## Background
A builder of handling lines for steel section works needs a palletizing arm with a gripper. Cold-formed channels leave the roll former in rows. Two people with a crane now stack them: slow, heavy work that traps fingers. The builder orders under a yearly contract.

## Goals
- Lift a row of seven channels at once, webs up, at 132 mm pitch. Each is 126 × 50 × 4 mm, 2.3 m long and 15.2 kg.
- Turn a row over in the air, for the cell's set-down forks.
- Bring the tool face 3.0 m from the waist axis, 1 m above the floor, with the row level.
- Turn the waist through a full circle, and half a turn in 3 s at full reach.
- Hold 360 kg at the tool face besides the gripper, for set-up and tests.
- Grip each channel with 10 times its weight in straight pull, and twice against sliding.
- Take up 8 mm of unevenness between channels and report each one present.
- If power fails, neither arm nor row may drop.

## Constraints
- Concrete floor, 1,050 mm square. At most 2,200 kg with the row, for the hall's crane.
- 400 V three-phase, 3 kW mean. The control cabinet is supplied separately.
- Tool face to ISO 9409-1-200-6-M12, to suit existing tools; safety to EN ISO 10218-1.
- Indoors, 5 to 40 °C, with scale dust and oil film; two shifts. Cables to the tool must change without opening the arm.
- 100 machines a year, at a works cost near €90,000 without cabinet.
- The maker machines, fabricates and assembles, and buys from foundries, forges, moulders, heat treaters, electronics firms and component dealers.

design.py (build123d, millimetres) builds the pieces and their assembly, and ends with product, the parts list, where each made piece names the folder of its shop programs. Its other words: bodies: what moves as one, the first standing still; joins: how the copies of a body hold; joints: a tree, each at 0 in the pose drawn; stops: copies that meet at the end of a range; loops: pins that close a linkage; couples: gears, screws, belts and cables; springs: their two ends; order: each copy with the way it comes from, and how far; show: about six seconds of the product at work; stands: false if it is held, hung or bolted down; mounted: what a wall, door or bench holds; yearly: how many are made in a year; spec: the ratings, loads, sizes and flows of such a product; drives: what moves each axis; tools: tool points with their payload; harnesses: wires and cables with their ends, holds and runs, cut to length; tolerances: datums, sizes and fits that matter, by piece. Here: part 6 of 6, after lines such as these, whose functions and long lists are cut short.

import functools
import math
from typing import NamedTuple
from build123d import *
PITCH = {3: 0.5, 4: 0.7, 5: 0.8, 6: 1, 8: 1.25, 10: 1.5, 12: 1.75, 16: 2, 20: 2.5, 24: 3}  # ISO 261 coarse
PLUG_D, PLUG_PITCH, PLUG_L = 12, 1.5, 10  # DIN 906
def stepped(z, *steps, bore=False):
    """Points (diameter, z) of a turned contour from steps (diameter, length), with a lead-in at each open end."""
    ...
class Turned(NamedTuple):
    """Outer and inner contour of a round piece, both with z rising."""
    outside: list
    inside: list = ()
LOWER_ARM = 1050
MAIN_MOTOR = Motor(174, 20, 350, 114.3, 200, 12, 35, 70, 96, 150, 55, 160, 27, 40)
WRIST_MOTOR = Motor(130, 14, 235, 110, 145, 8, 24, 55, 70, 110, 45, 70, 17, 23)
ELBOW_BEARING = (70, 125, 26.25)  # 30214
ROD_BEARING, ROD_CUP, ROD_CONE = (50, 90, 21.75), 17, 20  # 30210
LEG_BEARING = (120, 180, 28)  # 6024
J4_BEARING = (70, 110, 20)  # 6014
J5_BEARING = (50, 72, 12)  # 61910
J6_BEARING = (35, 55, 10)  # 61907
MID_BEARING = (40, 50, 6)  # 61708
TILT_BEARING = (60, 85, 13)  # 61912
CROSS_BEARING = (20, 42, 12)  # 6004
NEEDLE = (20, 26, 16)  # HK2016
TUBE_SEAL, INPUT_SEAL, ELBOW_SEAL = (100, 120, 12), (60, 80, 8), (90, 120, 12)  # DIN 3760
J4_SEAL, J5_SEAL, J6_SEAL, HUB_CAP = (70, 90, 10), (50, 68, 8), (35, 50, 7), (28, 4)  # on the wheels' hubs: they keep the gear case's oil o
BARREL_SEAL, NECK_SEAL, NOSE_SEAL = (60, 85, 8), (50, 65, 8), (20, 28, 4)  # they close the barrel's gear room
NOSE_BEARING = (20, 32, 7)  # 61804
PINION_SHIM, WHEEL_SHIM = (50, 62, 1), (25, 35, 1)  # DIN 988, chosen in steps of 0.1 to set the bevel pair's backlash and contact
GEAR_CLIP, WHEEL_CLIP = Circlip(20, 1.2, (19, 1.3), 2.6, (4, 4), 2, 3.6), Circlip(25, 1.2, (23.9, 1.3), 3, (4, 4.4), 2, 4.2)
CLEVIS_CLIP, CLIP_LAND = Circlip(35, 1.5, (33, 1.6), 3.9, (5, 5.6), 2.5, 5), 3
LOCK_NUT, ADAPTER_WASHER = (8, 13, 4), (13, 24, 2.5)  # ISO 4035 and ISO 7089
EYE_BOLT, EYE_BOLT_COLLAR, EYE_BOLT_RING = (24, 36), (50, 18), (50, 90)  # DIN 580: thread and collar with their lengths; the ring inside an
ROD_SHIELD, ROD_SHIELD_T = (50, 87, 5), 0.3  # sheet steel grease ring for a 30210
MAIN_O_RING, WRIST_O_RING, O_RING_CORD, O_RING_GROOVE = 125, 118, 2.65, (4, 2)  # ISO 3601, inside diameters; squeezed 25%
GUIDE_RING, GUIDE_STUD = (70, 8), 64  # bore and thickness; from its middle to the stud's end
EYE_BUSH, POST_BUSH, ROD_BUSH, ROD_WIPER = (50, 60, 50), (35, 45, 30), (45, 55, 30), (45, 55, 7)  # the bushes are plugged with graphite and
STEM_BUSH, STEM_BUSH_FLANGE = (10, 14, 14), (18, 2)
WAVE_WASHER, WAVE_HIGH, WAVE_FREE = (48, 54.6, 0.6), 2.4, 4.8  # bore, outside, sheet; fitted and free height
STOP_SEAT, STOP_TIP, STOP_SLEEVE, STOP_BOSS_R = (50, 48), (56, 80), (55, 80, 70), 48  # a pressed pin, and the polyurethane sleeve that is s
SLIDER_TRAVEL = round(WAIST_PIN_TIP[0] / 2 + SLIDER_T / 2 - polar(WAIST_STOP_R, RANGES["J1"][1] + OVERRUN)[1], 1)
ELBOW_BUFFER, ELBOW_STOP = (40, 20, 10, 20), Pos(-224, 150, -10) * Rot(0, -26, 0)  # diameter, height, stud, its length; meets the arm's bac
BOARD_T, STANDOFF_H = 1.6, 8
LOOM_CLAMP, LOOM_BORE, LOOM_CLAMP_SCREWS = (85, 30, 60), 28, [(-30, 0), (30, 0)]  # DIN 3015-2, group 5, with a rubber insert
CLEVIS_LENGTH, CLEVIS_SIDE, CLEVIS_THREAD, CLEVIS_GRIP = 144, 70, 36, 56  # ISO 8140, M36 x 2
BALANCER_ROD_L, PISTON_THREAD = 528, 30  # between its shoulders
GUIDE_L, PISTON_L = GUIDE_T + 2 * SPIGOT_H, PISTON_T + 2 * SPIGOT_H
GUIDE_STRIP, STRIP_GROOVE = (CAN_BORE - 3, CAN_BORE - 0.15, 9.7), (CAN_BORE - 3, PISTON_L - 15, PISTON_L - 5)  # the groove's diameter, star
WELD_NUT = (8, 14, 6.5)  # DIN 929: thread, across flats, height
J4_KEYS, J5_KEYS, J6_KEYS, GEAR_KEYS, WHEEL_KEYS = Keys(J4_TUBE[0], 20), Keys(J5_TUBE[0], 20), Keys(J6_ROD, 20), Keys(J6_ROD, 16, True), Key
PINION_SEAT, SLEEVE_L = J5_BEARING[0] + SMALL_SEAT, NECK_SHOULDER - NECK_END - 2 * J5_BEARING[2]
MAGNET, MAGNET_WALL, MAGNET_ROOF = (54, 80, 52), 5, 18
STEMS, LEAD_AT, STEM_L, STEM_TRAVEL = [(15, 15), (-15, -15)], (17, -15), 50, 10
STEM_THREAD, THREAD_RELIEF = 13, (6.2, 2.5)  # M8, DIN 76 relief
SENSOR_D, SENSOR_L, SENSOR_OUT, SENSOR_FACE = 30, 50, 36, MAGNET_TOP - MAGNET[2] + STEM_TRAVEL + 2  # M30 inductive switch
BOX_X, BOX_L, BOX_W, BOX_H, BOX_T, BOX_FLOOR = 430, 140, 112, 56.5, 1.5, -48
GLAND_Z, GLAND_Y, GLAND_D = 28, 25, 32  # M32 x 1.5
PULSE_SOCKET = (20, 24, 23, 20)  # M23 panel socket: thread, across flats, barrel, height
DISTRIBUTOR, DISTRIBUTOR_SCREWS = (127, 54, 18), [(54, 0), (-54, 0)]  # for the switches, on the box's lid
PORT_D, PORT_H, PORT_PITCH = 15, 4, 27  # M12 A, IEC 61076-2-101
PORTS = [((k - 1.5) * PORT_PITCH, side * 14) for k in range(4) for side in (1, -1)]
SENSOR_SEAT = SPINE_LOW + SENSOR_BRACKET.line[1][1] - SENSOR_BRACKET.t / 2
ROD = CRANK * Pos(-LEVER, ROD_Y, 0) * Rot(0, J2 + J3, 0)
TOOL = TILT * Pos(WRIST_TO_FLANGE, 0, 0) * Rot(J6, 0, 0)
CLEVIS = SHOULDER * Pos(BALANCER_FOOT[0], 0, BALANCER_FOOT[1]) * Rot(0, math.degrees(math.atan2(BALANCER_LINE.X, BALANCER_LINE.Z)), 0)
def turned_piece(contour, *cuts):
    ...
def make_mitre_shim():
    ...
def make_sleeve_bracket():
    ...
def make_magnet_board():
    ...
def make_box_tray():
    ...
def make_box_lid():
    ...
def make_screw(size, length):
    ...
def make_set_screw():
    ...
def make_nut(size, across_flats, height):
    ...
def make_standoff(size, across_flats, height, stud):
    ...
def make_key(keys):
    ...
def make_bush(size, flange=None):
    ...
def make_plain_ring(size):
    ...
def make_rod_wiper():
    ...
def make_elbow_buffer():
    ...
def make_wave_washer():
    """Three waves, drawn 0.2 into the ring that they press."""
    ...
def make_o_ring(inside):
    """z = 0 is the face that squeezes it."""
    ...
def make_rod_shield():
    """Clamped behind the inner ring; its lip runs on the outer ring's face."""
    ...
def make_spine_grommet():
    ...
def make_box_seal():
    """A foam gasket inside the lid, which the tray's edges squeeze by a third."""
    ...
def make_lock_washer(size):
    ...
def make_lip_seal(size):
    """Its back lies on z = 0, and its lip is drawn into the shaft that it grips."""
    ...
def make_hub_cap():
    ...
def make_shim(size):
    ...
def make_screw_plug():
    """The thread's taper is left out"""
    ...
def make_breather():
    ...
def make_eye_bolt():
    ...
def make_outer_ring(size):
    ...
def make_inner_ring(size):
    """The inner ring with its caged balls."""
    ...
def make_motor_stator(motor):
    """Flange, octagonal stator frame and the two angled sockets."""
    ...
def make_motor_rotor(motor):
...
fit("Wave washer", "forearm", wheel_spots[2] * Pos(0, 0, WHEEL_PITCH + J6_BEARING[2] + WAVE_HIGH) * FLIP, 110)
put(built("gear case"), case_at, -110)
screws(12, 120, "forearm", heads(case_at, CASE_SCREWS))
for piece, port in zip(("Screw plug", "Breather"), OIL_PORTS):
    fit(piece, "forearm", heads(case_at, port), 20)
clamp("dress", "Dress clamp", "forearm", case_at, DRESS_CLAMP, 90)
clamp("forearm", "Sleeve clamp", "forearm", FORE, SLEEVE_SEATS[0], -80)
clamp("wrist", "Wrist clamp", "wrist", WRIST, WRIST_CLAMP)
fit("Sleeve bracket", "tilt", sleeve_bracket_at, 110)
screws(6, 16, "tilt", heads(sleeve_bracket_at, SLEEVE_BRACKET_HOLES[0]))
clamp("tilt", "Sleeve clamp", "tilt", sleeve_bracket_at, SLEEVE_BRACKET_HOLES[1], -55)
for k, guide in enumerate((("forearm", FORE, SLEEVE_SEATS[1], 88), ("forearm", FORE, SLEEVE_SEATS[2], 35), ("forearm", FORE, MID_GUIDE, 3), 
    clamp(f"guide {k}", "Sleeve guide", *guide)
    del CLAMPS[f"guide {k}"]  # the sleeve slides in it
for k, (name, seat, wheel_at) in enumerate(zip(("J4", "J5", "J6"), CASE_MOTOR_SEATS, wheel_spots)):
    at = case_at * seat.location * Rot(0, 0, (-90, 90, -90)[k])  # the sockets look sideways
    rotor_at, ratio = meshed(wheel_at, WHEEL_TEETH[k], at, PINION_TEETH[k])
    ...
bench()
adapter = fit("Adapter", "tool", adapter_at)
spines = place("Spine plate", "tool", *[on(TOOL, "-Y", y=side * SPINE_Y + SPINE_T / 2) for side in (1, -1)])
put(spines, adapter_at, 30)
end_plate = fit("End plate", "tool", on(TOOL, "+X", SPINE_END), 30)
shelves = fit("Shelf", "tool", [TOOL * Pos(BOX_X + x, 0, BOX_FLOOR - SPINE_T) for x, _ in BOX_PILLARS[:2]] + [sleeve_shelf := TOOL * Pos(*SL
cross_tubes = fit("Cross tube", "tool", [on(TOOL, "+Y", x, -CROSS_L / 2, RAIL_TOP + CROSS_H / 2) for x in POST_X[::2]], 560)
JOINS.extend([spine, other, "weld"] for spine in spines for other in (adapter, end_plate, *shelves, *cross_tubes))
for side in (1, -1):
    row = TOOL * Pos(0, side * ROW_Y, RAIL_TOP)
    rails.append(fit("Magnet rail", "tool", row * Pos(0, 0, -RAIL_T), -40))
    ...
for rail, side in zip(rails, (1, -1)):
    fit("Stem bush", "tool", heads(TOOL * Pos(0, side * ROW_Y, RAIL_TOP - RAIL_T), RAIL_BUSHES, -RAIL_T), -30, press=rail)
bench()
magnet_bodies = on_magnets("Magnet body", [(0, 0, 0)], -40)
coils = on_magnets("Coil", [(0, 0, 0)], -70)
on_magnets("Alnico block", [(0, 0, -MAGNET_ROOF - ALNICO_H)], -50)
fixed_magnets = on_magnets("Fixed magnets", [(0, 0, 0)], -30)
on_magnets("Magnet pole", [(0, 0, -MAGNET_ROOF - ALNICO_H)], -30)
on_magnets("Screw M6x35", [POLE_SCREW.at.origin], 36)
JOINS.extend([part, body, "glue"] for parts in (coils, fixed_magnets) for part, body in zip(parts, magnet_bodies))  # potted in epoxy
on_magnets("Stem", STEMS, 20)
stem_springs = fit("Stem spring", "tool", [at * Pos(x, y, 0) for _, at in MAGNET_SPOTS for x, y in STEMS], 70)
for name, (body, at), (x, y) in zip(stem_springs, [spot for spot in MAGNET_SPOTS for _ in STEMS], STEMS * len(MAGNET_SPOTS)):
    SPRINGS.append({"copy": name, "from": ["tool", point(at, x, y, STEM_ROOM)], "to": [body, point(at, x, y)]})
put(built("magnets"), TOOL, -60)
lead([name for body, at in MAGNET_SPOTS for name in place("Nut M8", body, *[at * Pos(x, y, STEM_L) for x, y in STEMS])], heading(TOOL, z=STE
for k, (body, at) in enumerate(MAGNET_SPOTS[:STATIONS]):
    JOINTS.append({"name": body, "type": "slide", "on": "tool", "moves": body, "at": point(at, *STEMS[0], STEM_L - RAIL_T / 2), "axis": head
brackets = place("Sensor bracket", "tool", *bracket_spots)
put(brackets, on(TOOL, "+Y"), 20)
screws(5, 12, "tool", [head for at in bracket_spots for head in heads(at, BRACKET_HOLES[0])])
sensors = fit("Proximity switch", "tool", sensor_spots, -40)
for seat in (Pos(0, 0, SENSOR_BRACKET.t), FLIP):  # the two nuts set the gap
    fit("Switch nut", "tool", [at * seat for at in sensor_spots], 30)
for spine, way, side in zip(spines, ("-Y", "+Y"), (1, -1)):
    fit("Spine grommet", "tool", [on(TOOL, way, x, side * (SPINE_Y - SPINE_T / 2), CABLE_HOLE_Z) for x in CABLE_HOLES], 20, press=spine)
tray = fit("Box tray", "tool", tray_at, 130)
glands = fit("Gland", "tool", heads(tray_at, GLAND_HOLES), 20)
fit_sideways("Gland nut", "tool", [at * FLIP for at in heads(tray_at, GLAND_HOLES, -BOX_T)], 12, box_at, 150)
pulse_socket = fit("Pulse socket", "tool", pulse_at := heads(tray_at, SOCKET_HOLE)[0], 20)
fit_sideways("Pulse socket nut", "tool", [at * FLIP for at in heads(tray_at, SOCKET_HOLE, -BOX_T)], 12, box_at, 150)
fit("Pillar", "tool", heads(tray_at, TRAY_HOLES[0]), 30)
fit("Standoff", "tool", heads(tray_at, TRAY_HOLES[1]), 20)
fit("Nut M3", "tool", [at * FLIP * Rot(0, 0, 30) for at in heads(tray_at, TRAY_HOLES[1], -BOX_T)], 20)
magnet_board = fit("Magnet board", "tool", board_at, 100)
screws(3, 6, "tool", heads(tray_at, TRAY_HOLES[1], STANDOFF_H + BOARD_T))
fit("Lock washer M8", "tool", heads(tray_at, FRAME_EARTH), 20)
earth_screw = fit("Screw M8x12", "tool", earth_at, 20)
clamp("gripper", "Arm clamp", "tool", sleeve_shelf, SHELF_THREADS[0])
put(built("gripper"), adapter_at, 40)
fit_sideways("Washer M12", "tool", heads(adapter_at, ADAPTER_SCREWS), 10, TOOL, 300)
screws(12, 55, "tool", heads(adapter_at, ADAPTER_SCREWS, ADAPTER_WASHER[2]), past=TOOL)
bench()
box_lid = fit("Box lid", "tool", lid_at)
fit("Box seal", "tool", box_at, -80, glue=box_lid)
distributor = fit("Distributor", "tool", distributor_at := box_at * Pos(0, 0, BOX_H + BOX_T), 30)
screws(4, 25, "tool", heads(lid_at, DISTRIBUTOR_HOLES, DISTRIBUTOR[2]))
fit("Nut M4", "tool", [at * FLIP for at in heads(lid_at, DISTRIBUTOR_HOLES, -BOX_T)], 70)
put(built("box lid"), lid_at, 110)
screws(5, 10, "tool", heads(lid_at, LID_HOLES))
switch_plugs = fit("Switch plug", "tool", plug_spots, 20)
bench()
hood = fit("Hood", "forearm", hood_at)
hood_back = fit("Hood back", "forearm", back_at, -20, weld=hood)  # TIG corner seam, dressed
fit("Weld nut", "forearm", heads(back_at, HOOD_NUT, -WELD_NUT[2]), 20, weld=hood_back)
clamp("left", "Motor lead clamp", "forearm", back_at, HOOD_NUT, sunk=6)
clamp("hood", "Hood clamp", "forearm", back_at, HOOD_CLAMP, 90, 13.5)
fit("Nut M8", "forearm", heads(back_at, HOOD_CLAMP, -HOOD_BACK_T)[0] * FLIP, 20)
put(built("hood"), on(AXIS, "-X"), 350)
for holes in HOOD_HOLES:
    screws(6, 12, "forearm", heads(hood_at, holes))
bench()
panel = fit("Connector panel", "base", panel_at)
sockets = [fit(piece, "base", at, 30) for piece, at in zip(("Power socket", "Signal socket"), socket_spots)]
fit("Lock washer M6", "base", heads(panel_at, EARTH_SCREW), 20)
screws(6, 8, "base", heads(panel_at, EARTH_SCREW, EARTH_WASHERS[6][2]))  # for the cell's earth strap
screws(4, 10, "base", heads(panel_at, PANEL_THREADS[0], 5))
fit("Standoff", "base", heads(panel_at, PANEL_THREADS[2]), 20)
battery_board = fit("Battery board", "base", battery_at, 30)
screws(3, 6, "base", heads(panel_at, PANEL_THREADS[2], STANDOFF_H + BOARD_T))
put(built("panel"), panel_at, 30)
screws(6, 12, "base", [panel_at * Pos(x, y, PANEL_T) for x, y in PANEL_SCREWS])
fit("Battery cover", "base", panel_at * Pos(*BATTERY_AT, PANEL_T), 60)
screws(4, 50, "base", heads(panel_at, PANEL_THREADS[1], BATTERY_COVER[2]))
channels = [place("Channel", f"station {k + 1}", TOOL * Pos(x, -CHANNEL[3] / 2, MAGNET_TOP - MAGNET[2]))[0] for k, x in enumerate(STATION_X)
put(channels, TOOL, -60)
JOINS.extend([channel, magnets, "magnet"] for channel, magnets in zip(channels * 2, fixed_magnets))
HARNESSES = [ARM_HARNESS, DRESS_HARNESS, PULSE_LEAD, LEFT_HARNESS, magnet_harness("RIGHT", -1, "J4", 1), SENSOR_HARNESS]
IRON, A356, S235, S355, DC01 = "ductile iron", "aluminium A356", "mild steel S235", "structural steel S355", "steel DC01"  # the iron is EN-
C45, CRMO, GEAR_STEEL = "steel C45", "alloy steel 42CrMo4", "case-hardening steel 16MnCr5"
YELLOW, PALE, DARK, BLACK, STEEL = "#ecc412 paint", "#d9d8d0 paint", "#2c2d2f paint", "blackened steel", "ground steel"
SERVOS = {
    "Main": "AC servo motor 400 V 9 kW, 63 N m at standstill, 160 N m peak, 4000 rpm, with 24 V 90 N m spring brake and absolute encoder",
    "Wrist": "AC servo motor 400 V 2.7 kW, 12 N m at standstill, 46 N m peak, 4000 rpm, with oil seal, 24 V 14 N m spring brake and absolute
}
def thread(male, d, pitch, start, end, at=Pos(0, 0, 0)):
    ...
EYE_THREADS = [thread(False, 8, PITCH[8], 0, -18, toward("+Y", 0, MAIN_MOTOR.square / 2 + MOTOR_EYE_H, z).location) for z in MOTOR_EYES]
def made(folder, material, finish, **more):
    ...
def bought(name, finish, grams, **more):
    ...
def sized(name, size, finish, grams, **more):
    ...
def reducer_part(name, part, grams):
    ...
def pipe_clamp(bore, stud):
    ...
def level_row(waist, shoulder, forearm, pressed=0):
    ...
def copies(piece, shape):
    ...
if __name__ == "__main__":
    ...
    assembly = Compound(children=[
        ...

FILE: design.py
        *copies("Sleeve bracket", make_sleeve_bracket()),  # Sleeve bracket
        *copies("Box tray", make_box_tray()),  # Box tray
        *copies("Box lid", make_box_lid()),  # Box lid
        *copies("Magnet board", make_magnet_board()),  # Magnet board
        *copies("Waist reducer case", make_waist_case()),  # Waist reducer case
        *copies("Waist reducer carrier", make_waist_carrier()),  # Waist reducer carrier
        *copies("Waist reducer input", make_waist_input()),  # Waist reducer input
        *copies("Shoulder reducer case", make_shoulder_case()),  # Shoulder reducer case
        *copies("Shoulder reducer carrier", make_shoulder_carrier()),  # Shoulder reducer carrier
        *copies("Shoulder reducer input", make_shoulder_input()),  # Shoulder reducer input
        *copies("Roll reducer case", make_roll_case()),  # Roll reducer case
        *copies("Roll reducer carrier", make_roll_carrier()),  # Roll reducer carrier
        *copies("Roll reducer input", make_roll_input()),  # Roll reducer input
        *copies("Bend reducer case", make_bend_case()),  # Bend reducer case
        *copies("Bend reducer carrier", make_bend_carrier()),  # Bend reducer carrier
        *copies("Bend reducer input", make_bend_input()),  # Bend reducer input
        *copies("Turn reducer case", make_turn_case()),  # Turn reducer case
        *copies("Turn reducer carrier", make_turn_carrier()),  # Turn reducer carrier
        *copies("Turn reducer input", make_turn_input()),  # Turn reducer input
        *copies("Main motor stator", make_motor_stator(MAIN_MOTOR)),  # Main motor stator
        *copies("Main motor rotor", make_motor_rotor(MAIN_MOTOR)),  # Main motor rotor
        *copies("Main motor brake", make_motor_brake(MAIN_MOTOR)),  # Main motor brake
        *copies("Main motor encoder", make_motor_encoder(MAIN_MOTOR)),  # Main motor encoder
        *copies("Wrist motor stator", make_motor_stator(WRIST_MOTOR)),  # Wrist motor stator
        *copies("Wrist motor rotor", make_motor_rotor(WRIST_MOTOR)),  # Wrist motor rotor
        *copies("Wrist motor brake", make_motor_brake(WRIST_MOTOR)),  # Wrist motor brake
        *copies("Wrist motor encoder", make_motor_encoder(WRIST_MOTOR)),  # Wrist motor encoder
        *copies("Bearing 6024 outer", make_outer_ring(LEG_BEARING)),  # Bearing 6024 outer
        *copies("Bearing 6024 inner", make_inner_ring(LEG_BEARING)),  # Bearing 6024 inner
        *copies("Bearing 6014 outer", make_outer_ring(J4_BEARING)),  # Bearing 6014 outer
        *copies("Bearing 6014 inner", make_inner_ring(J4_BEARING)),  # Bearing 6014 inner
        *copies("Bearing 61910 outer", make_outer_ring(J5_BEARING)),  # Bearing 61910 outer
        *copies("Bearing 61910 inner", make_inner_ring(J5_BEARING)),  # Bearing 61910 inner
        *copies("Bearing 61907 outer", make_outer_ring(J6_BEARING)),  # Bearing 61907 outer
        *copies("Bearing 61907 inner", make_inner_ring(J6_BEARING)),  # Bearing 61907 inner
        *copies("Bearing 61912 outer", make_outer_ring(TILT_BEARING)),  # Bearing 61912 outer
        *copies("Bearing 61912 inner", make_inner_ring(TILT_BEARING)),  # Bearing 61912 inner
        *copies("Bearing 6004 outer", make_outer_ring(CROSS_BEARING)),  # Bearing 6004 outer
        *copies("Bearing 6004 inner", make_inner_ring(CROSS_BEARING)),  # Bearing 6004 inner
        *copies("Bearing 61804 outer", make_outer_ring(NOSE_BEARING)),  # Bearing 61804 outer
        *copies("Bearing 61804 inner", make_inner_ring(NOSE_BEARING)),  # Bearing 61804 inner
        *copies("Bearing 61708 outer", make_outer_ring(MID_BEARING)),  # Bearing 61708 outer
        *copies("Bearing 61708 inner", make_inner_ring(MID_BEARING)),  # Bearing 61708 inner
        *copies("Bearing 30214 outer", make_elbow_taper_outer_ring()),  # Bearing 30214 outer
        *copies("Bearing 30214 inner", make_elbow_taper_inner_ring()),  # Bearing 30214 inner
        *copies("Bearing 30210 outer", make_rod_taper_outer_ring()),  # Bearing 30210 outer
        *copies("Bearing 30210 inner", make_rod_taper_inner_ring()),  # Bearing 30210 inner
        *copies("Needle bearing", make_bush((NEEDLE[0] + 0.035, *NEEDLE[1:]))),  # Needle bearing
        *copies("Eye bush", make_bush(EYE_BUSH)),  # Eye bush
        *copies("Post bush", make_bush(POST_BUSH)),  # Post bush
        *copies("Rod bush", make_bush(ROD_BUSH)),  # Rod bush
        *copies("Stem bush", make_bush(STEM_BUSH, STEM_BUSH_FLANGE)),  # Stem bush
        *copies("Guide strip", make_plain_ring(GUIDE_STRIP)),  # Guide strip
        *copies("Rod wiper", make_rod_wiper()),  # Rod wiper
        *copies("Stop sleeve", make_plain_ring(STOP_SLEEVE)),  # Stop sleeve
        *copies("Elbow buffer", make_elbow_buffer()),  # Elbow buffer
        *copies("Wave washer", make_wave_washer()),  # Wave washer
        *copies("Tube seal", make_lip_seal(TUBE_SEAL)),  # Tube seal
        *copies("Input seal", make_lip_seal(INPUT_SEAL)),  # Input seal
        *copies("Elbow seal", make_lip_seal(ELBOW_SEAL)),  # Elbow seal
        *copies("J4 seal", make_lip_seal(J4_SEAL)),  # J4 seal
        *copies("J5 seal", make_lip_seal(J5_SEAL)),  # J5 seal
        *copies("J6 seal", make_lip_seal(J6_SEAL)),  # J6 seal
        *copies("Barrel seal", make_lip_seal(BARREL_SEAL)),  # Barrel seal
        *copies("Neck seal", make_lip_seal(NECK_SEAL)),  # Neck seal
        *copies("Nose seal", make_lip_seal(NOSE_SEAL)),  # Nose seal
        *copies("Hub cap", make_hub_cap()),  # Hub cap
        *copies("Screw plug", make_screw_plug()),  # Screw plug
        *copies("Breather", make_breather()),  # Breather
        *copies("Eye bolt", make_eye_bolt()),  # Eye bolt
        *copies("Key 6x6x20", make_key(J6_KEYS)),  # Key 6x6x20
        *copies("Key 6x4x20", make_key(J5_KEYS)),  # Key 6x4x20
        *copies("Key 6x6x16", make_key(GEAR_KEYS)),  # Key 6x6x16
        *copies("Key 8x7x22", make_key(WHEEL_KEYS)),  # Key 8x7x22
        *copies("Set screw", make_set_screw()),  # Set screw
        *copies("Dowel", turned_piece(Turned(stepped(0, (12, 30))))),  # Dowel
        *copies("Carrier dowel", make_carrier_dowel()),  # Carrier dowel
        *copies("Clevis", make_clevis()),  # Clevis
        *copies("Clevis pin", make_clevis_pin()),  # Clevis pin
        *copies("Circlip", make_circlip(CLEVIS_CLIP)),  # Circlip
        *copies("Circlip 20", make_circlip(GEAR_CLIP)),  # Circlip 20
        *copies("Circlip 25", make_circlip(WHEEL_CLIP)),  # Circlip 25
        *copies("Power socket", make_panel_socket()),  # Power socket
        *copies("Signal socket", make_panel_socket()),  # Signal socket
        *copies("Main O-ring", make_o_ring(MAIN_O_RING)),  # Main O-ring
        *copies("Wrist O-ring", make_o_ring(WRIST_O_RING)),  # Wrist O-ring
        *copies("Mitre shim", make_mitre_shim()),  # Mitre shim
        *copies("Pinion shim", make_shim(PINION_SHIM)),  # Pinion shim
        *copies("Wheel shim", make_shim(WHEEL_SHIM)),  # Wheel shim
        *copies("Lock washer M6", make_lock_washer(6)),  # Lock washer M6
        *copies("Lock washer M8", make_lock_washer(8)),  # Lock washer M8
        *copies("Rod shield", make_rod_shield()),  # Rod shield
        *copies("Spine grommet", make_spine_grommet()),  # Spine grommet
        *copies("Box seal", make_box_seal()),  # Box seal
        *copies("Standoff", make_standoff(3, 5.5, STANDOFF_H, 6)),  # Standoff
        *copies("Pillar", make_standoff(5, 8, BOX_H - BOX_T, 10)),  # Pillar
        *copies("Nut M3", make_nut(3, 5.5, 2.4)),  # Nut M3
        *copies("Nut M4", make_nut(4, 7, 3.2)),  # Nut M4
        *copies("Gland", make_gland()),  # Gland
        *copies("Gland nut", make_nut(GLAND_D, 38, 4)),  # Gland nut
        *copies("Pulse socket", make_pulse_socket()),  # Pulse socket
        *copies("Pulse socket nut", make_nut(*PULSE_SOCKET[:2], 3)),  # Pulse socket nut
        *copies("Distributor", make_distributor()),  # Distributor
        *copies("Switch plug", make_switch_plug()),  # Switch plug
        *copies("Proximity switch", make_sensor()),  # Proximity switch
        *copies("Switch nut", make_nut(SENSOR_D, 36, 5)),  # Switch nut
        *copies("Nut M8", make_flange_nut_plain_nut()),  # Nut M8
        *copies("Lock nut M8", make_nut(*LOCK_NUT)),  # Lock nut M8

        *copies("Weld nut", make_nut(*WELD_NUT)),  # Weld nut
        *copies("Washer M12", make_plain_ring(ADAPTER_WASHER)),  # Washer M12
        *copies("Grease nipple", make_grease_nipple_nipple()),  # Grease nipple
        *copies("Coil", make_coil()),  # Coil
        *copies("Alnico block", make_alnico()),  # Alnico block
        *copies("Fixed magnets", make_fixed_magnets()),  # Fixed magnets
        *copies("Channel", make_channel()),  # Channel
        *copies("Arm clamp", make_clamp(*CLAMP_SIZES["Arm clamp"])),  # Arm clamp
        *copies("Base clamp", make_clamp(*CLAMP_SIZES["Base clamp"])),  # Base clamp
        *copies("Cheek clamp", make_clamp(*CLAMP_SIZES["Cheek clamp"])),  # Cheek clamp
        *copies("Hood clamp", make_clamp(*CLAMP_SIZES["Hood clamp"])),  # Hood clamp
        *copies("Lead clamp", make_clamp(*CLAMP_SIZES["Lead clamp"])),  # Lead clamp
        *copies("Post clamp", make_clamp(*CLAMP_SIZES["Post clamp"])),  # Post clamp
        *copies("Sleeve clamp", make_clamp(*CLAMP_SIZES["Sleeve clamp"])),  # Sleeve clamp
        *copies("Wrist clamp", make_clamp(*CLAMP_SIZES["Wrist clamp"])),  # Wrist clamp
        *copies("Motor lead clamp", make_clamp(*CLAMP_SIZES["Motor lead clamp"])),  # Motor lead clamp
        *copies("Sleeve guide", make_sleeve_guide()),  # Sleeve guide
        *copies("Dress clamp", make_clamp(*CLAMP_SIZES["Dress clamp"])),  # Dress clamp
        *copies("Loom clamp", make_loom_clamp()),  # Loom clamp
        *copies("Screw M3x6", make_screw(3, 6)),  # Screw M3x6
        *copies("Screw M4x10", make_screw(4, 10)),  # Screw M4x10
        *copies("Screw M4x25", make_screw(4, 25)),  # Screw M4x25
        *copies("Screw M4x50", make_screw(4, 50)),  # Screw M4x50
        *copies("Screw M5x10", make_screw(5, 10)),  # Screw M5x10
        *copies("Screw M5x12", make_screw(5, 12)),  # Screw M5x12
        *copies("Screw M6x8", make_screw(6, 8)),  # Screw M6x8
        *copies("Screw M6x12", make_screw(6, 12)),  # Screw M6x12
        *copies("Screw M6x16", make_screw(6, 16)),  # Screw M6x16
        *copies("Screw M6x35", make_screw(6, 35)),  # Screw M6x35
        *copies("Screw M8x12", make_screw(8, 12)),  # Screw M8x12
        *copies("Screw M8x16", make_screw(8, 16)),  # Screw M8x16
        *copies("Screw M8x20", make_screw(8, 20)),  # Screw M8x20
        *copies("Screw M8x25", make_screw(8, 25)),  # Screw M8x25
        *copies("Screw M8x30", make_screw(8, 30)),  # Screw M8x30
        *copies("Screw M8x40", make_screw(8, 40)),  # Screw M8x40
        *copies("Screw M8x70", make_screw(8, 70)),  # Screw M8x70
        *copies("Screw M10x25", make_screw(10, 25)),  # Screw M10x25
        *copies("Screw M10x40", make_screw(10, 40)),  # Screw M10x40
        *copies("Screw M10x45", make_screw(10, 45)),  # Screw M10x45
        *copies("Screw M10x70", make_screw(10, 70)),  # Screw M10x70
        *copies("Screw M10x80", make_screw(10, 80)),  # Screw M10x80
        *copies("Screw M12x16", make_screw(12, 16)),  # Screw M12x16
        *copies("Screw M12x40", make_screw(12, 40)),  # Screw M12x40
        *copies("Screw M12x55", make_screw(12, 55)),  # Screw M12x55
        *copies("Screw M12x120", make_screw(12, 120)),  # Screw M12x120
        *copies("Screw M16x45", make_screw(16, 45)),  # Screw M16x45
        *copies("Screw M16x50", make_screw(16, 50)),  # Screw M16x50
        *copies("Screw M16x70", make_screw(16, 70)),  # Screw M16x70
        *copies("Screw M16x80", make_screw(16, 80)),  # Screw M16x80
        *copies("Screw M20x50", make_screw(20, 50)),  # Screw M20x50
    ])

product = {
    "name": "Six-axis palletizing arm with magnetic row gripper",
    "yearly": 100,
    "pieces": {
        "Floor plate": made("floor_plate", S235, DARK),
        "Base": made("base", IRON, DARK),
        "Cable tube": made("cable_tube", S235, STEEL),
        "Centre gear": made("centre_gear", GEAR_STEEL, STEEL),
        "Waist pinion": made("waist_pinion", GEAR_STEEL, STEEL),
        "Turret": made("turret", IRON, YELLOW),
        "Cheek plate": made("cheek_plate", IRON, YELLOW),
        "Motor guard": made("motor_guard", DC01, YELLOW),
        "Lower arm": made("lower_arm", IRON, YELLOW),
        "Crank": made("crank", IRON, YELLOW),
        "Rod": made("rod", IRON, YELLOW),
        "Lower pin": made("lower_pin", CRMO, BLACK),
        "Upper pin": made("upper_pin", CRMO, BLACK),
        "Lower pin cap": made("lower_pin_cap", C45, BLACK),
        "Upper pin cap": made("upper_pin_cap", C45, YELLOW),
        "Cross bar": made("cross_bar", CRMO, BLACK),
        "Bar spacer": made("bar_spacer", S235, BLACK),
        "Balancer can": made("balancer_can", S355, YELLOW),
        "Balancer lid": made("balancer_lid", S355, YELLOW),
        "Balancer eye": made("balancer_eye", S355, DARK),
        "Balancer guide": made("balancer_guide", C45, YELLOW),
        "Balancer piston": made("balancer_piston", C45, STEEL, threads=[thread(False, PISTON_THREAD, 2, 0, PISTON_L)]),
        "Balancer rod": made("balancer_rod", CRMO, BLACK, threads=[thread(True, CLEVIS_THREAD, 2, 0, -CLEVIS_GRIP), thread(True, PISTON_THREAD, 2, BALANCER_ROD_L, BALANCER_ROD_L + PISTON_L)]),
        "Outer spring": made("outer_spring", "spring steel", BLACK),
        "Inner spring": made("inner_spring", "spring steel", BLACK),
        "Elbow housing": made("elbow_housing", IRON, YELLOW),
        "Elbow stub": made("elbow_stub", CRMO, STEEL),
        "Left elbow cap": made("elbow_cap", C45, BLACK),
        "Right elbow cap": made("right_elbow_cap", C45, "#9a9488 paint"),
        "Extension": made("extension", IRON, YELLOW),
        "Gear case": made("gear_case", A356, YELLOW),
        "Hood": made("hood", DC01, YELLOW),
        "Hood back": made("hood_back", DC01, YELLOW),
        "J4 wheel": made("j4_wheel", GEAR_STEEL, STEEL),
        "J5 wheel": made("j5_wheel", GEAR_STEEL, STEEL),
        "J6 wheel": made("j6_wheel", GEAR_STEEL, STEEL),
        "J4 pinion": made("j4_pinion", GEAR_STEEL, STEEL),
        "J5 pinion": made("j5_pinion", GEAR_STEEL, STEEL),
        "J6 pinion": made("j6_pinion", GEAR_STEEL, STEEL),
        "J4 shaft": made("j4_shaft", S355, STEEL),
        "J5 shaft": made("j5_shaft", S355, STEEL),
        "J6 shaft": made("j6_shaft", C45, STEEL),
        "Crush tube": made("crush_tube", S235, BLACK),
        "Wrist body": made("wrist_body", IRON, YELLOW),
        "Tilt housing": made("tilt_housing", IRON, YELLOW),
        "Wrist cap": made("wrist_cap", A356, YELLOW),
        "Side cover": made("side_cover", "aluminium 6061-T6", YELLOW),
        "Bevel pinion": made("bevel_pinion", GEAR_STEEL, STEEL),
        "Bevel wheel": made("bevel_wheel", GEAR_STEEL, STEEL),
        "Mitre gear": made("mitre_gear", GEAR_STEEL, STEEL),
        "Neck sleeve": made("neck_sleeve", S235, STEEL),
        "Bearing cartridge": made("bearing_cartridge", C45, STEEL),
        "Cross shaft": made("cross_shaft", GEAR_STEEL, STEEL),
        "Wrist spur gear": made("wrist_spur_gear", GEAR_STEEL, STEEL),
        "Idler": made("idler", GEAR_STEEL, STEEL),
        "Idler pin": made("idler_pin", GEAR_STEEL, STEEL),
        "Tool flange": made("tool_flange", C45, BLACK),
        "Connector panel": made("connector_panel", DC01, DARK),
        "Battery board": made("battery_board", "FR4", "green plastic"),
        "Battery cover": made("battery_cover", "PA12", "black plastic"),
        "Adapter": made("adapter", S355, PALE),
        "Spine plate": made("spine_plate", S355, PALE),
        "End plate": made("end_plate", S355, PALE),
        "Shelf": made("shelf", S355, PALE),
        "Magnet rail": made("magnet_rail", S355, PALE),
        "Cross tube": made("cross_tube", S235, PALE),
        "Top tube": made("top_tube", S235, PALE),
        "Frame post": made("frame_post", S235, PALE),
        "Tube cap": made("tube_cap", S235, PALE),
        "Magnet body": made("magnet_body", S235, "#e0a010 paint", threads=[thread(False, 8, PITCH[8], 0, -MAGNET_ROOF, Pos(*at)) for at in STEMS]),
        "Magnet pole": made("magnet_pole", S235, "zinc steel"),
        "Stem": made("stem", CRMO, BLACK, threads=[thread(True, 8, PITCH[8], 0, -STEM_THREAD), thread(True, 8, PITCH[8], STEM_L, STEM_L + STEM_THREAD)]),
        "Stem spring": made("stem_spring", "spring steel", BLACK),
        "Sensor bracket": made("sensor_bracket", DC01, PALE),
        "Sleeve bracket": made("sleeve_bracket", S235, DARK),
        "Box tray": made("box_tray", DC01, DARK),
        "Box lid": made("box_lid", DC01, DARK),
        "Magnet board": made("magnet_board", "FR4", "green plastic"),
        "Stop pin": made("stop_pin", CRMO, BLACK),
        "Stop bar": made("stop_bar", CRMO, BLACK),
        "Stop slider": made("stop_slider", CRMO, BLACK),
        "Loom bracket": made("loom_bracket", S355, DARK),
        "Cone spacer": made("cone_spacer", C45, STEEL),
        "Waist stop pin": made("waist_stop_pin", CRMO, BLACK),
        "Waist reducer case": reducer_part("Waist", "case", 62000),
        "Waist reducer carrier": reducer_part("Waist", "carrier", 78000),
        "Waist reducer input": reducer_part("Waist", "input", 4000),
        "Shoulder reducer case": reducer_part("Shoulder", "case", 34000),
        "Shoulder reducer carrier": reducer_part("Shoulder", "carrier", 50000),
        "Shoulder reducer input": reducer_part("Shoulder", "input", 2000),
        "Roll reducer case": reducer_part("Roll", "case", 17000),
        "Roll reducer carrier": reducer_part("Roll", "carrier", 19000),
        "Roll reducer input": reducer_part("Roll", "input", 2000),
        "Bend reducer case": reducer_part("Bend", "case", 9500),
        "Bend reducer carrier": reducer_part("Bend", "carrier", 13500),
        "Bend reducer input": reducer_part("Bend", "input", 600),
        "Turn reducer case": reducer_part("Turn", "case", 10500),
        "Turn reducer carrier": reducer_part("Turn", "carrier", 9000),
        "Turn reducer input": reducer_part("Turn", "input", 350),
        "Main motor stator": bought(SERVOS["Main"], "black paint", 29500, threads=EYE_THREADS),
        "Main motor rotor": bought(SERVOS["Main"], STEEL, 12000),
        "Main motor brake": bought(SERVOS["Main"], STEEL, 5000),
        "Main motor encoder": bought(SERVOS["Main"], "#c0281e plastic", 700),
        "Wrist motor stator": bought(SERVOS["Wrist"], "black paint", 9000),
        "Wrist motor rotor": bought(SERVOS["Wrist"], STEEL, 3400),
        "Wrist motor brake": bought(SERVOS["Wrist"], STEEL, 1800),
        "Wrist motor encoder": bought(SERVOS["Wrist"], "#c0281e plastic", 400),
        "Bearing 6024 outer": sized("sealed ball bearing 6024-2RS C3", LEG_BEARING, STEEL, 1050),
        "Bearing 6024 inner": sized("sealed ball bearing 6024-2RS C3", LEG_BEARING, STEEL, 1050),
        "Bearing 6014 outer": sized("ball bearing 6014 C3", J4_BEARING, STEEL, 300),
        "Bearing 6014 inner": sized("ball bearing 6014 C3", J4_BEARING, STEEL, 300),
        "Bearing 61910 outer": sized("ball bearing 61910 C3", J5_BEARING, STEEL, 70),
        "Bearing 61910 inner": sized("ball bearing 61910 C3", J5_BEARING, STEEL, 70),
        "Bearing 61907 outer": sized("ball bearing 61907 C3", J6_BEARING, STEEL, 40),
        "Bearing 61907 inner": sized("ball bearing 61907 C3", J6_BEARING, STEEL, 40),
        "Bearing 61912 outer": sized("sealed ball bearing 61912-2RS C3", TILT_BEARING, STEEL, 100),
        "Bearing 61912 inner": sized("sealed ball bearing 61912-2RS C3", TILT_BEARING, STEEL, 100),
        "Bearing 6004 outer": sized("sealed ball bearing 6004-2RS C3", CROSS_BEARING, STEEL, 35),
        "Bearing 6004 inner": sized("sealed ball bearing 6004-2RS C3", CROSS_BEARING, STEEL, 35),
        "Bearing 61804 outer": sized("sealed ball bearing 61804-2RS C3", NOSE_BEARING, STEEL, 9),
        "Bearing 61804 inner": sized("sealed ball bearing 61804-2RS C3", NOSE_BEARING, STEEL, 9),
        "Bearing 61708 outer": sized("sealed ball bearing 61708-2RS C3", MID_BEARING, STEEL, 12),
        "Bearing 61708 inner": sized("sealed ball bearing 61708-2RS C3", MID_BEARING, STEEL, 12),
        "Bearing 30214 outer": sized("taper roller bearing 30214", ELBOW_BEARING, STEEL, 420),
        "Bearing 30214 inner": sized("taper roller bearing 30214", ELBOW_BEARING, STEEL, 840),
        "Bearing 30210 outer": sized("taper roller bearing 30210", ROD_BEARING, STEEL, 180),
        "Bearing 30210 inner": sized("taper roller bearing 30210", ROD_BEARING, STEEL, 360),
        "Needle bearing": sized("drawn cup needle bearing HK2016", NEEDLE, STEEL, 19),
        "Eye bush": sized("self-lubricating bronze plain bush with graphite plugs", EYE_BUSH, "bronze", 310, material="phosphor bronze"),
        "Post bush": sized("self-lubricating bronze plain bush with graphite plugs", POST_BUSH, "bronze", 135, material="phosphor bronze"),
        "Rod bush": sized("self-lubricating bronze plain bush with graphite plugs", ROD_BUSH, "bronze", 170, material="phosphor bronze"),
        "Stem bush": sized("flanged oil-filled bronze plain bush", STEM_BUSH, "bronze", 11, material="phosphor bronze"),
        "Guide strip": bought("bronze-filled PTFE guide strip 9.7 x 1.5, from the roll", "#5a4632 plastic", 23, material="PTFE", flexible=True),
        "Rod wiper": sized("metal-cased rod wiper", ROD_WIPER, "black rubber", 12, material="rubber NBR"),
        "Stop sleeve": sized("polyurethane buffer tube, 90 Shore A", STOP_SLEEVE, "black rubber", 230, material="polyurethane rubber"),
        "Elbow buffer": bought("polyurethane stop buffer 40 x 20 on a steel plate with M10 stud", "#b9772a plastic", 55, threads=[thread(True, ELBOW_BUFFER[2], PITCH[ELBOW_BUFFER[2]], 0, -ELBOW_BUFFER[3])]),
        "Wave washer": bought(f"wave washer for a 55 mm bearing, {WAVE_FREE} high when free, 200 N at {WAVE_HIGH}", BLACK, 2.5, material="spring steel", flexible=True),
        "Tube seal": sized("rotary shaft seal, type A", TUBE_SEAL, "black rubber", 90, material="rubber NBR"),
        "Input seal": sized("rotary shaft seal, type A, FKM", INPUT_SEAL, "brown rubber", 40, material="rubber FKM"),
        "Elbow seal": sized("rotary shaft seal, type A", ELBOW_SEAL, "black rubber", 130, material="rubber NBR"),
        "J4 seal": sized("rotary shaft seal, type A, FKM", J4_SEAL, "brown rubber", 50, material="rubber FKM"),
        "J5 seal": sized("rotary shaft seal, type A, FKM", J5_SEAL, "brown rubber", 28, material="rubber FKM"),
        "J6 seal": sized("rotary shaft seal, type A, FKM", J6_SEAL, "brown rubber", 15, material="rubber FKM"),
        "Barrel seal": sized("rotary shaft seal, type A", BARREL_SEAL, "black rubber", 42, material="rubber NBR"),
        "Neck seal": sized("rotary shaft seal, type A, FKM", NECK_SEAL, "brown rubber", 24, material="rubber FKM"),
        "Nose seal": sized("rotary shaft seal without spring, type G", NOSE_SEAL, "black rubber", 2, material="rubber NBR"),
        "Hub cap": bought("rubber-coated sealing cap {} x {}".format(*HUB_CAP), "black rubber", 3, material="rubber NBR"),
        "Screw plug": bought("taper screw plug DIN906 M12x1.5, steel, hexagon socket 6", "zinc steel", 6.9, threads=[thread(True, PLUG_D, PLUG_PITCH, 0, -PLUG_L)]),
        "Breather": bought("gearbox breather valve M12 x 1.5, opens at 0.05 bar", "brass", 28, threads=[thread(True, PLUG_D, PLUG_PITCH, 0, -PLUG_L)]),
        "Eye bolt": bought("lifting eye bolt DIN 580 M24, C15E", "zinc steel", 809, threads=[thread(True, EYE_BOLT[0], PITCH[EYE_BOLT[0]], 0, -EYE_BOLT[1])]),
        "Key 6x6x20": bought("parallel key DIN 6885 A 6 x 6 x 20", STEEL, 5),
        "Key 6x4x20": bought("low parallel key DIN 6885-3 A 6 x 4 x 20", STEEL, 3.5),
        "Key 6x6x16": bought("parallel key DIN 6885 B 6 x 6 x 16", STEEL, 4.5),
        "Key 8x7x22": bought("parallel key DIN 6885 B 8 x 7 x 22", STEEL, 9.7),
        "Set screw": {"bought": "ISO4026 M6x10"},
        "Dowel": {"bought": "ISO2338 12x30"},
        "Carrier dowel": bought("hardened diamond locating pin 8 x 16", STEEL, 5),
        "Clevis": bought("rod clevis ISO 8140, M36 x 2", BLACK, 2900, threads=[thread(False, CLEVIS_THREAD, 2, CLEVIS_LENGTH, CLEVIS_LENGTH / 2)]),
        "Clevis pin": bought("hardened clevis pin 35 x 70 with groove", STEEL, 620),
        "Circlip": bought("shaft circlip DIN 471 35 x 1.5, groove 33 x 1.6", BLACK, 4, material="spring steel", flexible=True),
        "Circlip 20": bought("shaft circlip DIN 471 20 x 1.2, groove 19 x 1.3", BLACK, 1.3, material="spring steel", flexible=True),
        "Circlip 25": bought("shaft circlip DIN 471 25 x 1.2, groove 23.9 x 1.3", BLACK, 1.8, material="spring steel", flexible=True),
        "Power socket": bought("heavy-duty modular bulkhead socket, size 24 B, 500 V, with twelve 40 A, eighteen 16 A and twelve 10 A crimp contacts", "grey paint", 420),
        "Signal socket": bought("heavy-duty modular bulkhead socket, size 24 B, 250 V, with 42 crimp contacts of 10 A", "grey paint", 380),
        "Main O-ring": bought(f"O-ring {MAIN_O_RING} x {O_RING_CORD}, NBR 70", "black rubber", 3, material="rubber NBR"),
        "Wrist O-ring": bought(f"O-ring {WRIST_O_RING} x {O_RING_CORD}, NBR 70", "black rubber", 3, material="rubber NBR"),
        "Mitre shim": bought("hardened and ground spacer ring 20 x 25 x 3", STEEL, 4),
        "Pinion shim": sized("shim ring DIN 988", PINION_SHIM, STEEL, 8),
        "Wheel shim": sized("shim ring DIN 988", WHEEL_SHIM, STEEL, 3.7),
        "Lock washer M6": bought("serrated lock washer DIN 6798 A, M6", "zinc steel", 0.35, material="spring steel"),
        "Lock washer M8": bought("serrated lock washer DIN 6798 A, M8", "zinc steel", 0.8, material="spring steel"),
        "Rod shield": sized("sheet steel grease ring for a taper roller 30210", ROD_SHIELD, "zinc steel", 12),
        "Spine grommet": bought("flanged rubber grommet for a 55 mm hole", "black rubber", 10, material="rubber EPDM"),
        "Box seal": bought("self-adhesive EPDM foam tape 8 x 3", "black rubber", 4, material="EPDM foam"),
        "Standoff": bought("hexagon standoff M3 x 8, male and female", "brass", 2, threads=[thread(True, 3, 0.5, 0, -6), thread(False, 3, 0.5, STANDOFF_H, STANDOFF_H - 6)]),
        "Pillar": bought("hexagon standoff M5 x 55, male and female", "zinc steel", 24, threads=[thread(True, 5, 0.8, 0, -10), thread(False, 5, 0.8, BOX_H - BOX_T, BOX_H - BOX_T - 10)]),
        "Nut M3": {"bought": "ISO4032 M3"},
        "Nut M4": {"bought": "ISO4032 M4"},
        "Lock nut M8": {"bought": "ISO4035 M8"},
        "Weld nut": bought("hexagon weld nut DIN 929 M8", "steel", 6, material=S235, threads=[thread(False, 8, PITCH[8], 0, WELD_NUT[2])]),
        "Washer M12": {"bought": "ISO7089 M12"},
        "Gland": bought("brass cable gland M32 x 1.5 with multiple insert", "nickel", 90, threads=[thread(True, GLAND_D, 1.5, 0, -10)]),
        "Gland nut": bought("locknut M32 x 1.5", "nickel", 14, threads=[thread(False, GLAND_D, 1.5, 0, 4)]),
        "Pulse socket": bought("M23 panel socket, 6 crimp contacts of 28 A, 630 V, thread M20 x 1.5", "nickel", 55, threads=[thread(True, 20, 1.5, 0, -10)]),
        "Pulse socket nut": bought("locknut M20 x 1.5", "nickel", 5, threads=[thread(False, 20, 1.5, 0, 3)]),
        "Distributor": bought("passive M12 sensor distributor, 8 ports with lamps, 24 V 2 A, M12 12-pin trunk, IP67", "#8794a0 plastic", 140,
                              threads=[thread(False, 12, 1, 0, -8, Pos(x, y, DISTRIBUTOR[2] + PORT_H)) for x, y in PORTS[:-1]]),
        "Switch plug": bought("M12 angled plug, 4 pins, metal shell, field wired", "nickel", 28, threads=[thread(True, 12, 1, 0, -6)]),
        "Proximity switch": bought("inductive proximity switch M30, 22 mm range, PNP, 24 V 15 mA", "nickel", 150, threads=[thread(True, SENSOR_D, 1.5, SENSOR_FACE - SENSOR_SEAT, SENSOR_FACE - SENSOR_SEAT + SENSOR_L)]),
        "Switch nut": bought("locknut M30 x 1.5", "nickel", 16, threads=[thread(False, SENSOR_D, 1.5, 0, 5)]),
        "Nut M8": bought("self-locking flange nut M8, class 8, zinc plated, DIN 6927", "zinc steel", 8, material="steel, class 8", threads=[thread(False, 8, PITCH[8], 0, FLANGE_NUT_PLAIN_M)]),
        "Grease nipple": bought("grease nipple M6, DIN 71412 A, straight", "zinc steel", 3, threads=[thread(True, 6, PITCH[6], -GREASE_NIPPLE_DEEP, 0)]),
        "Coil": bought("self-bonded pulse coil with three-core lead and earth tab, 170 V DC 2.5 A for 0.1 s", "copper", 156),
        "Alnico block": bought("AlNiCo 5 magnet block 56 x 30 x 16 with hole", STEEL, 190),
        "Fixed magnets": bought("NdFeB N42 magnet segments, 9 high, set for one pole, under 2 mm of epoxy", "black plastic", 80),
        "Channel": bought("cold-formed steel channel 126 x 50 x 4, 2.3 m", "#45413d paint", 15200, material=S235, prop=True),
        "Arm clamp": pipe_clamp(*CLAMP_SIZES["Arm clamp"]),
        "Base clamp": pipe_clamp(*CLAMP_SIZES["Base clamp"]),
        "Cheek clamp": pipe_clamp(*CLAMP_SIZES["Cheek clamp"]),
        "Hood clamp": pipe_clamp(*CLAMP_SIZES["Hood clamp"]),
        "Lead clamp": pipe_clamp(*CLAMP_SIZES["Lead clamp"]),
        "Post clamp": pipe_clamp(*CLAMP_SIZES["Post clamp"]),
        "Sleeve clamp": pipe_clamp(*CLAMP_SIZES["Sleeve clamp"]),
        "Wrist clamp": pipe_clamp(*CLAMP_SIZES["Wrist clamp"]),
        "Motor lead clamp": pipe_clamp(*CLAMP_SIZES["Motor lead clamp"]),
        "Sleeve guide": bought(f"hinged PA6 slide ring for dress packs, {GUIDE_RING[0]} mm, on an M8 steel stud", "grey plastic", 60, threads=[thread(True, 8, PITCH[8], -GUIDE_RING[0] / 2 - GUIDE_RING[1] - 5, -GUIDE_STUD)]),
        "Dress clamp": pipe_clamp(*CLAMP_SIZES["Dress clamp"]),
        "Loom clamp": bought(f"heavy block clamp DIN 3015-2 group 5 with cover plate and rubber insert, {LOOM_BORE} mm", "black plastic", 230),

        **{name: {"bought": "ISO4762 " + name.split()[1], "finish": BLACK} for name in PLACES if name.startswith("Screw M")},
        "Screw M6x35": {"bought": "ISO4762 M6x35", "finish": "stainless steel"},  # A4, so that it doesn't short the magnet
        "Screw M12x55": {"bought": "ISO4762 M12x55", "finish": "zinc steel"},
    },
    "bodies": BODIES,
    "joins": JOINS,
    "joints": JOINTS,
    "loops": [
        {"between": ["rod", "forearm"], "at": point(ROD, z=LOWER_ARM), "axis": heading(ROD, 0, 1, 0)},
        {"between": ["balancer rod", "turret"], "at": point(CLEVIS), "axis": heading(CLEVIS, 0, 1, 0)},
    ],
    "couples": COUPLES,
    "stops": [{"joint": "stop slider", "at": side * SLIDER_TRAVEL, "between": [tube, base]} for side, tube in zip((1, -1), crush_tubes)],
    "springs": SPRINGS,
    "drives": DRIVES,
    "tools": [{"on": flange, "at": point(TOOL), "payload_kg": 360}],
    "harnesses": HARNESSES,
    "tolerances": {
        "Neck sleeve": {"datums": [[J5_BEARING[1] / 2 - 2, 0, 0]], "features": [{"at": [J5_BEARING[1] / 2 - 2, 0, SLEEVE_L], "place": 0.05}]},  # it sets the bevel pinion's end play
    },
    "order": BENCHES[0],
    "show": [
        {"move": level_row(90, 17, -16), "seconds": 1.1},
        {"move": level_row(90, 25, -30, 8), "seconds": 0.6},
        {"move": level_row(90, 17, -16), "seconds": 0.5},
        {"move": level_row(-100, 12, -22), "seconds": 2},
        {"move": level_row(-100, 25, -40, 8), "seconds": 0.6},
        {"move": dict.fromkeys(level_row(0, 0, 0), 0), "seconds": 1.4},
    ],
    "stands": False,
    "mounted": [floor_plate],
    "spec": {
        "grams": 1_970_000,
        "mates": [[flange, "PCD 200"]],
        "volts": 400, "watts": 3000,  # mean power
    },
}
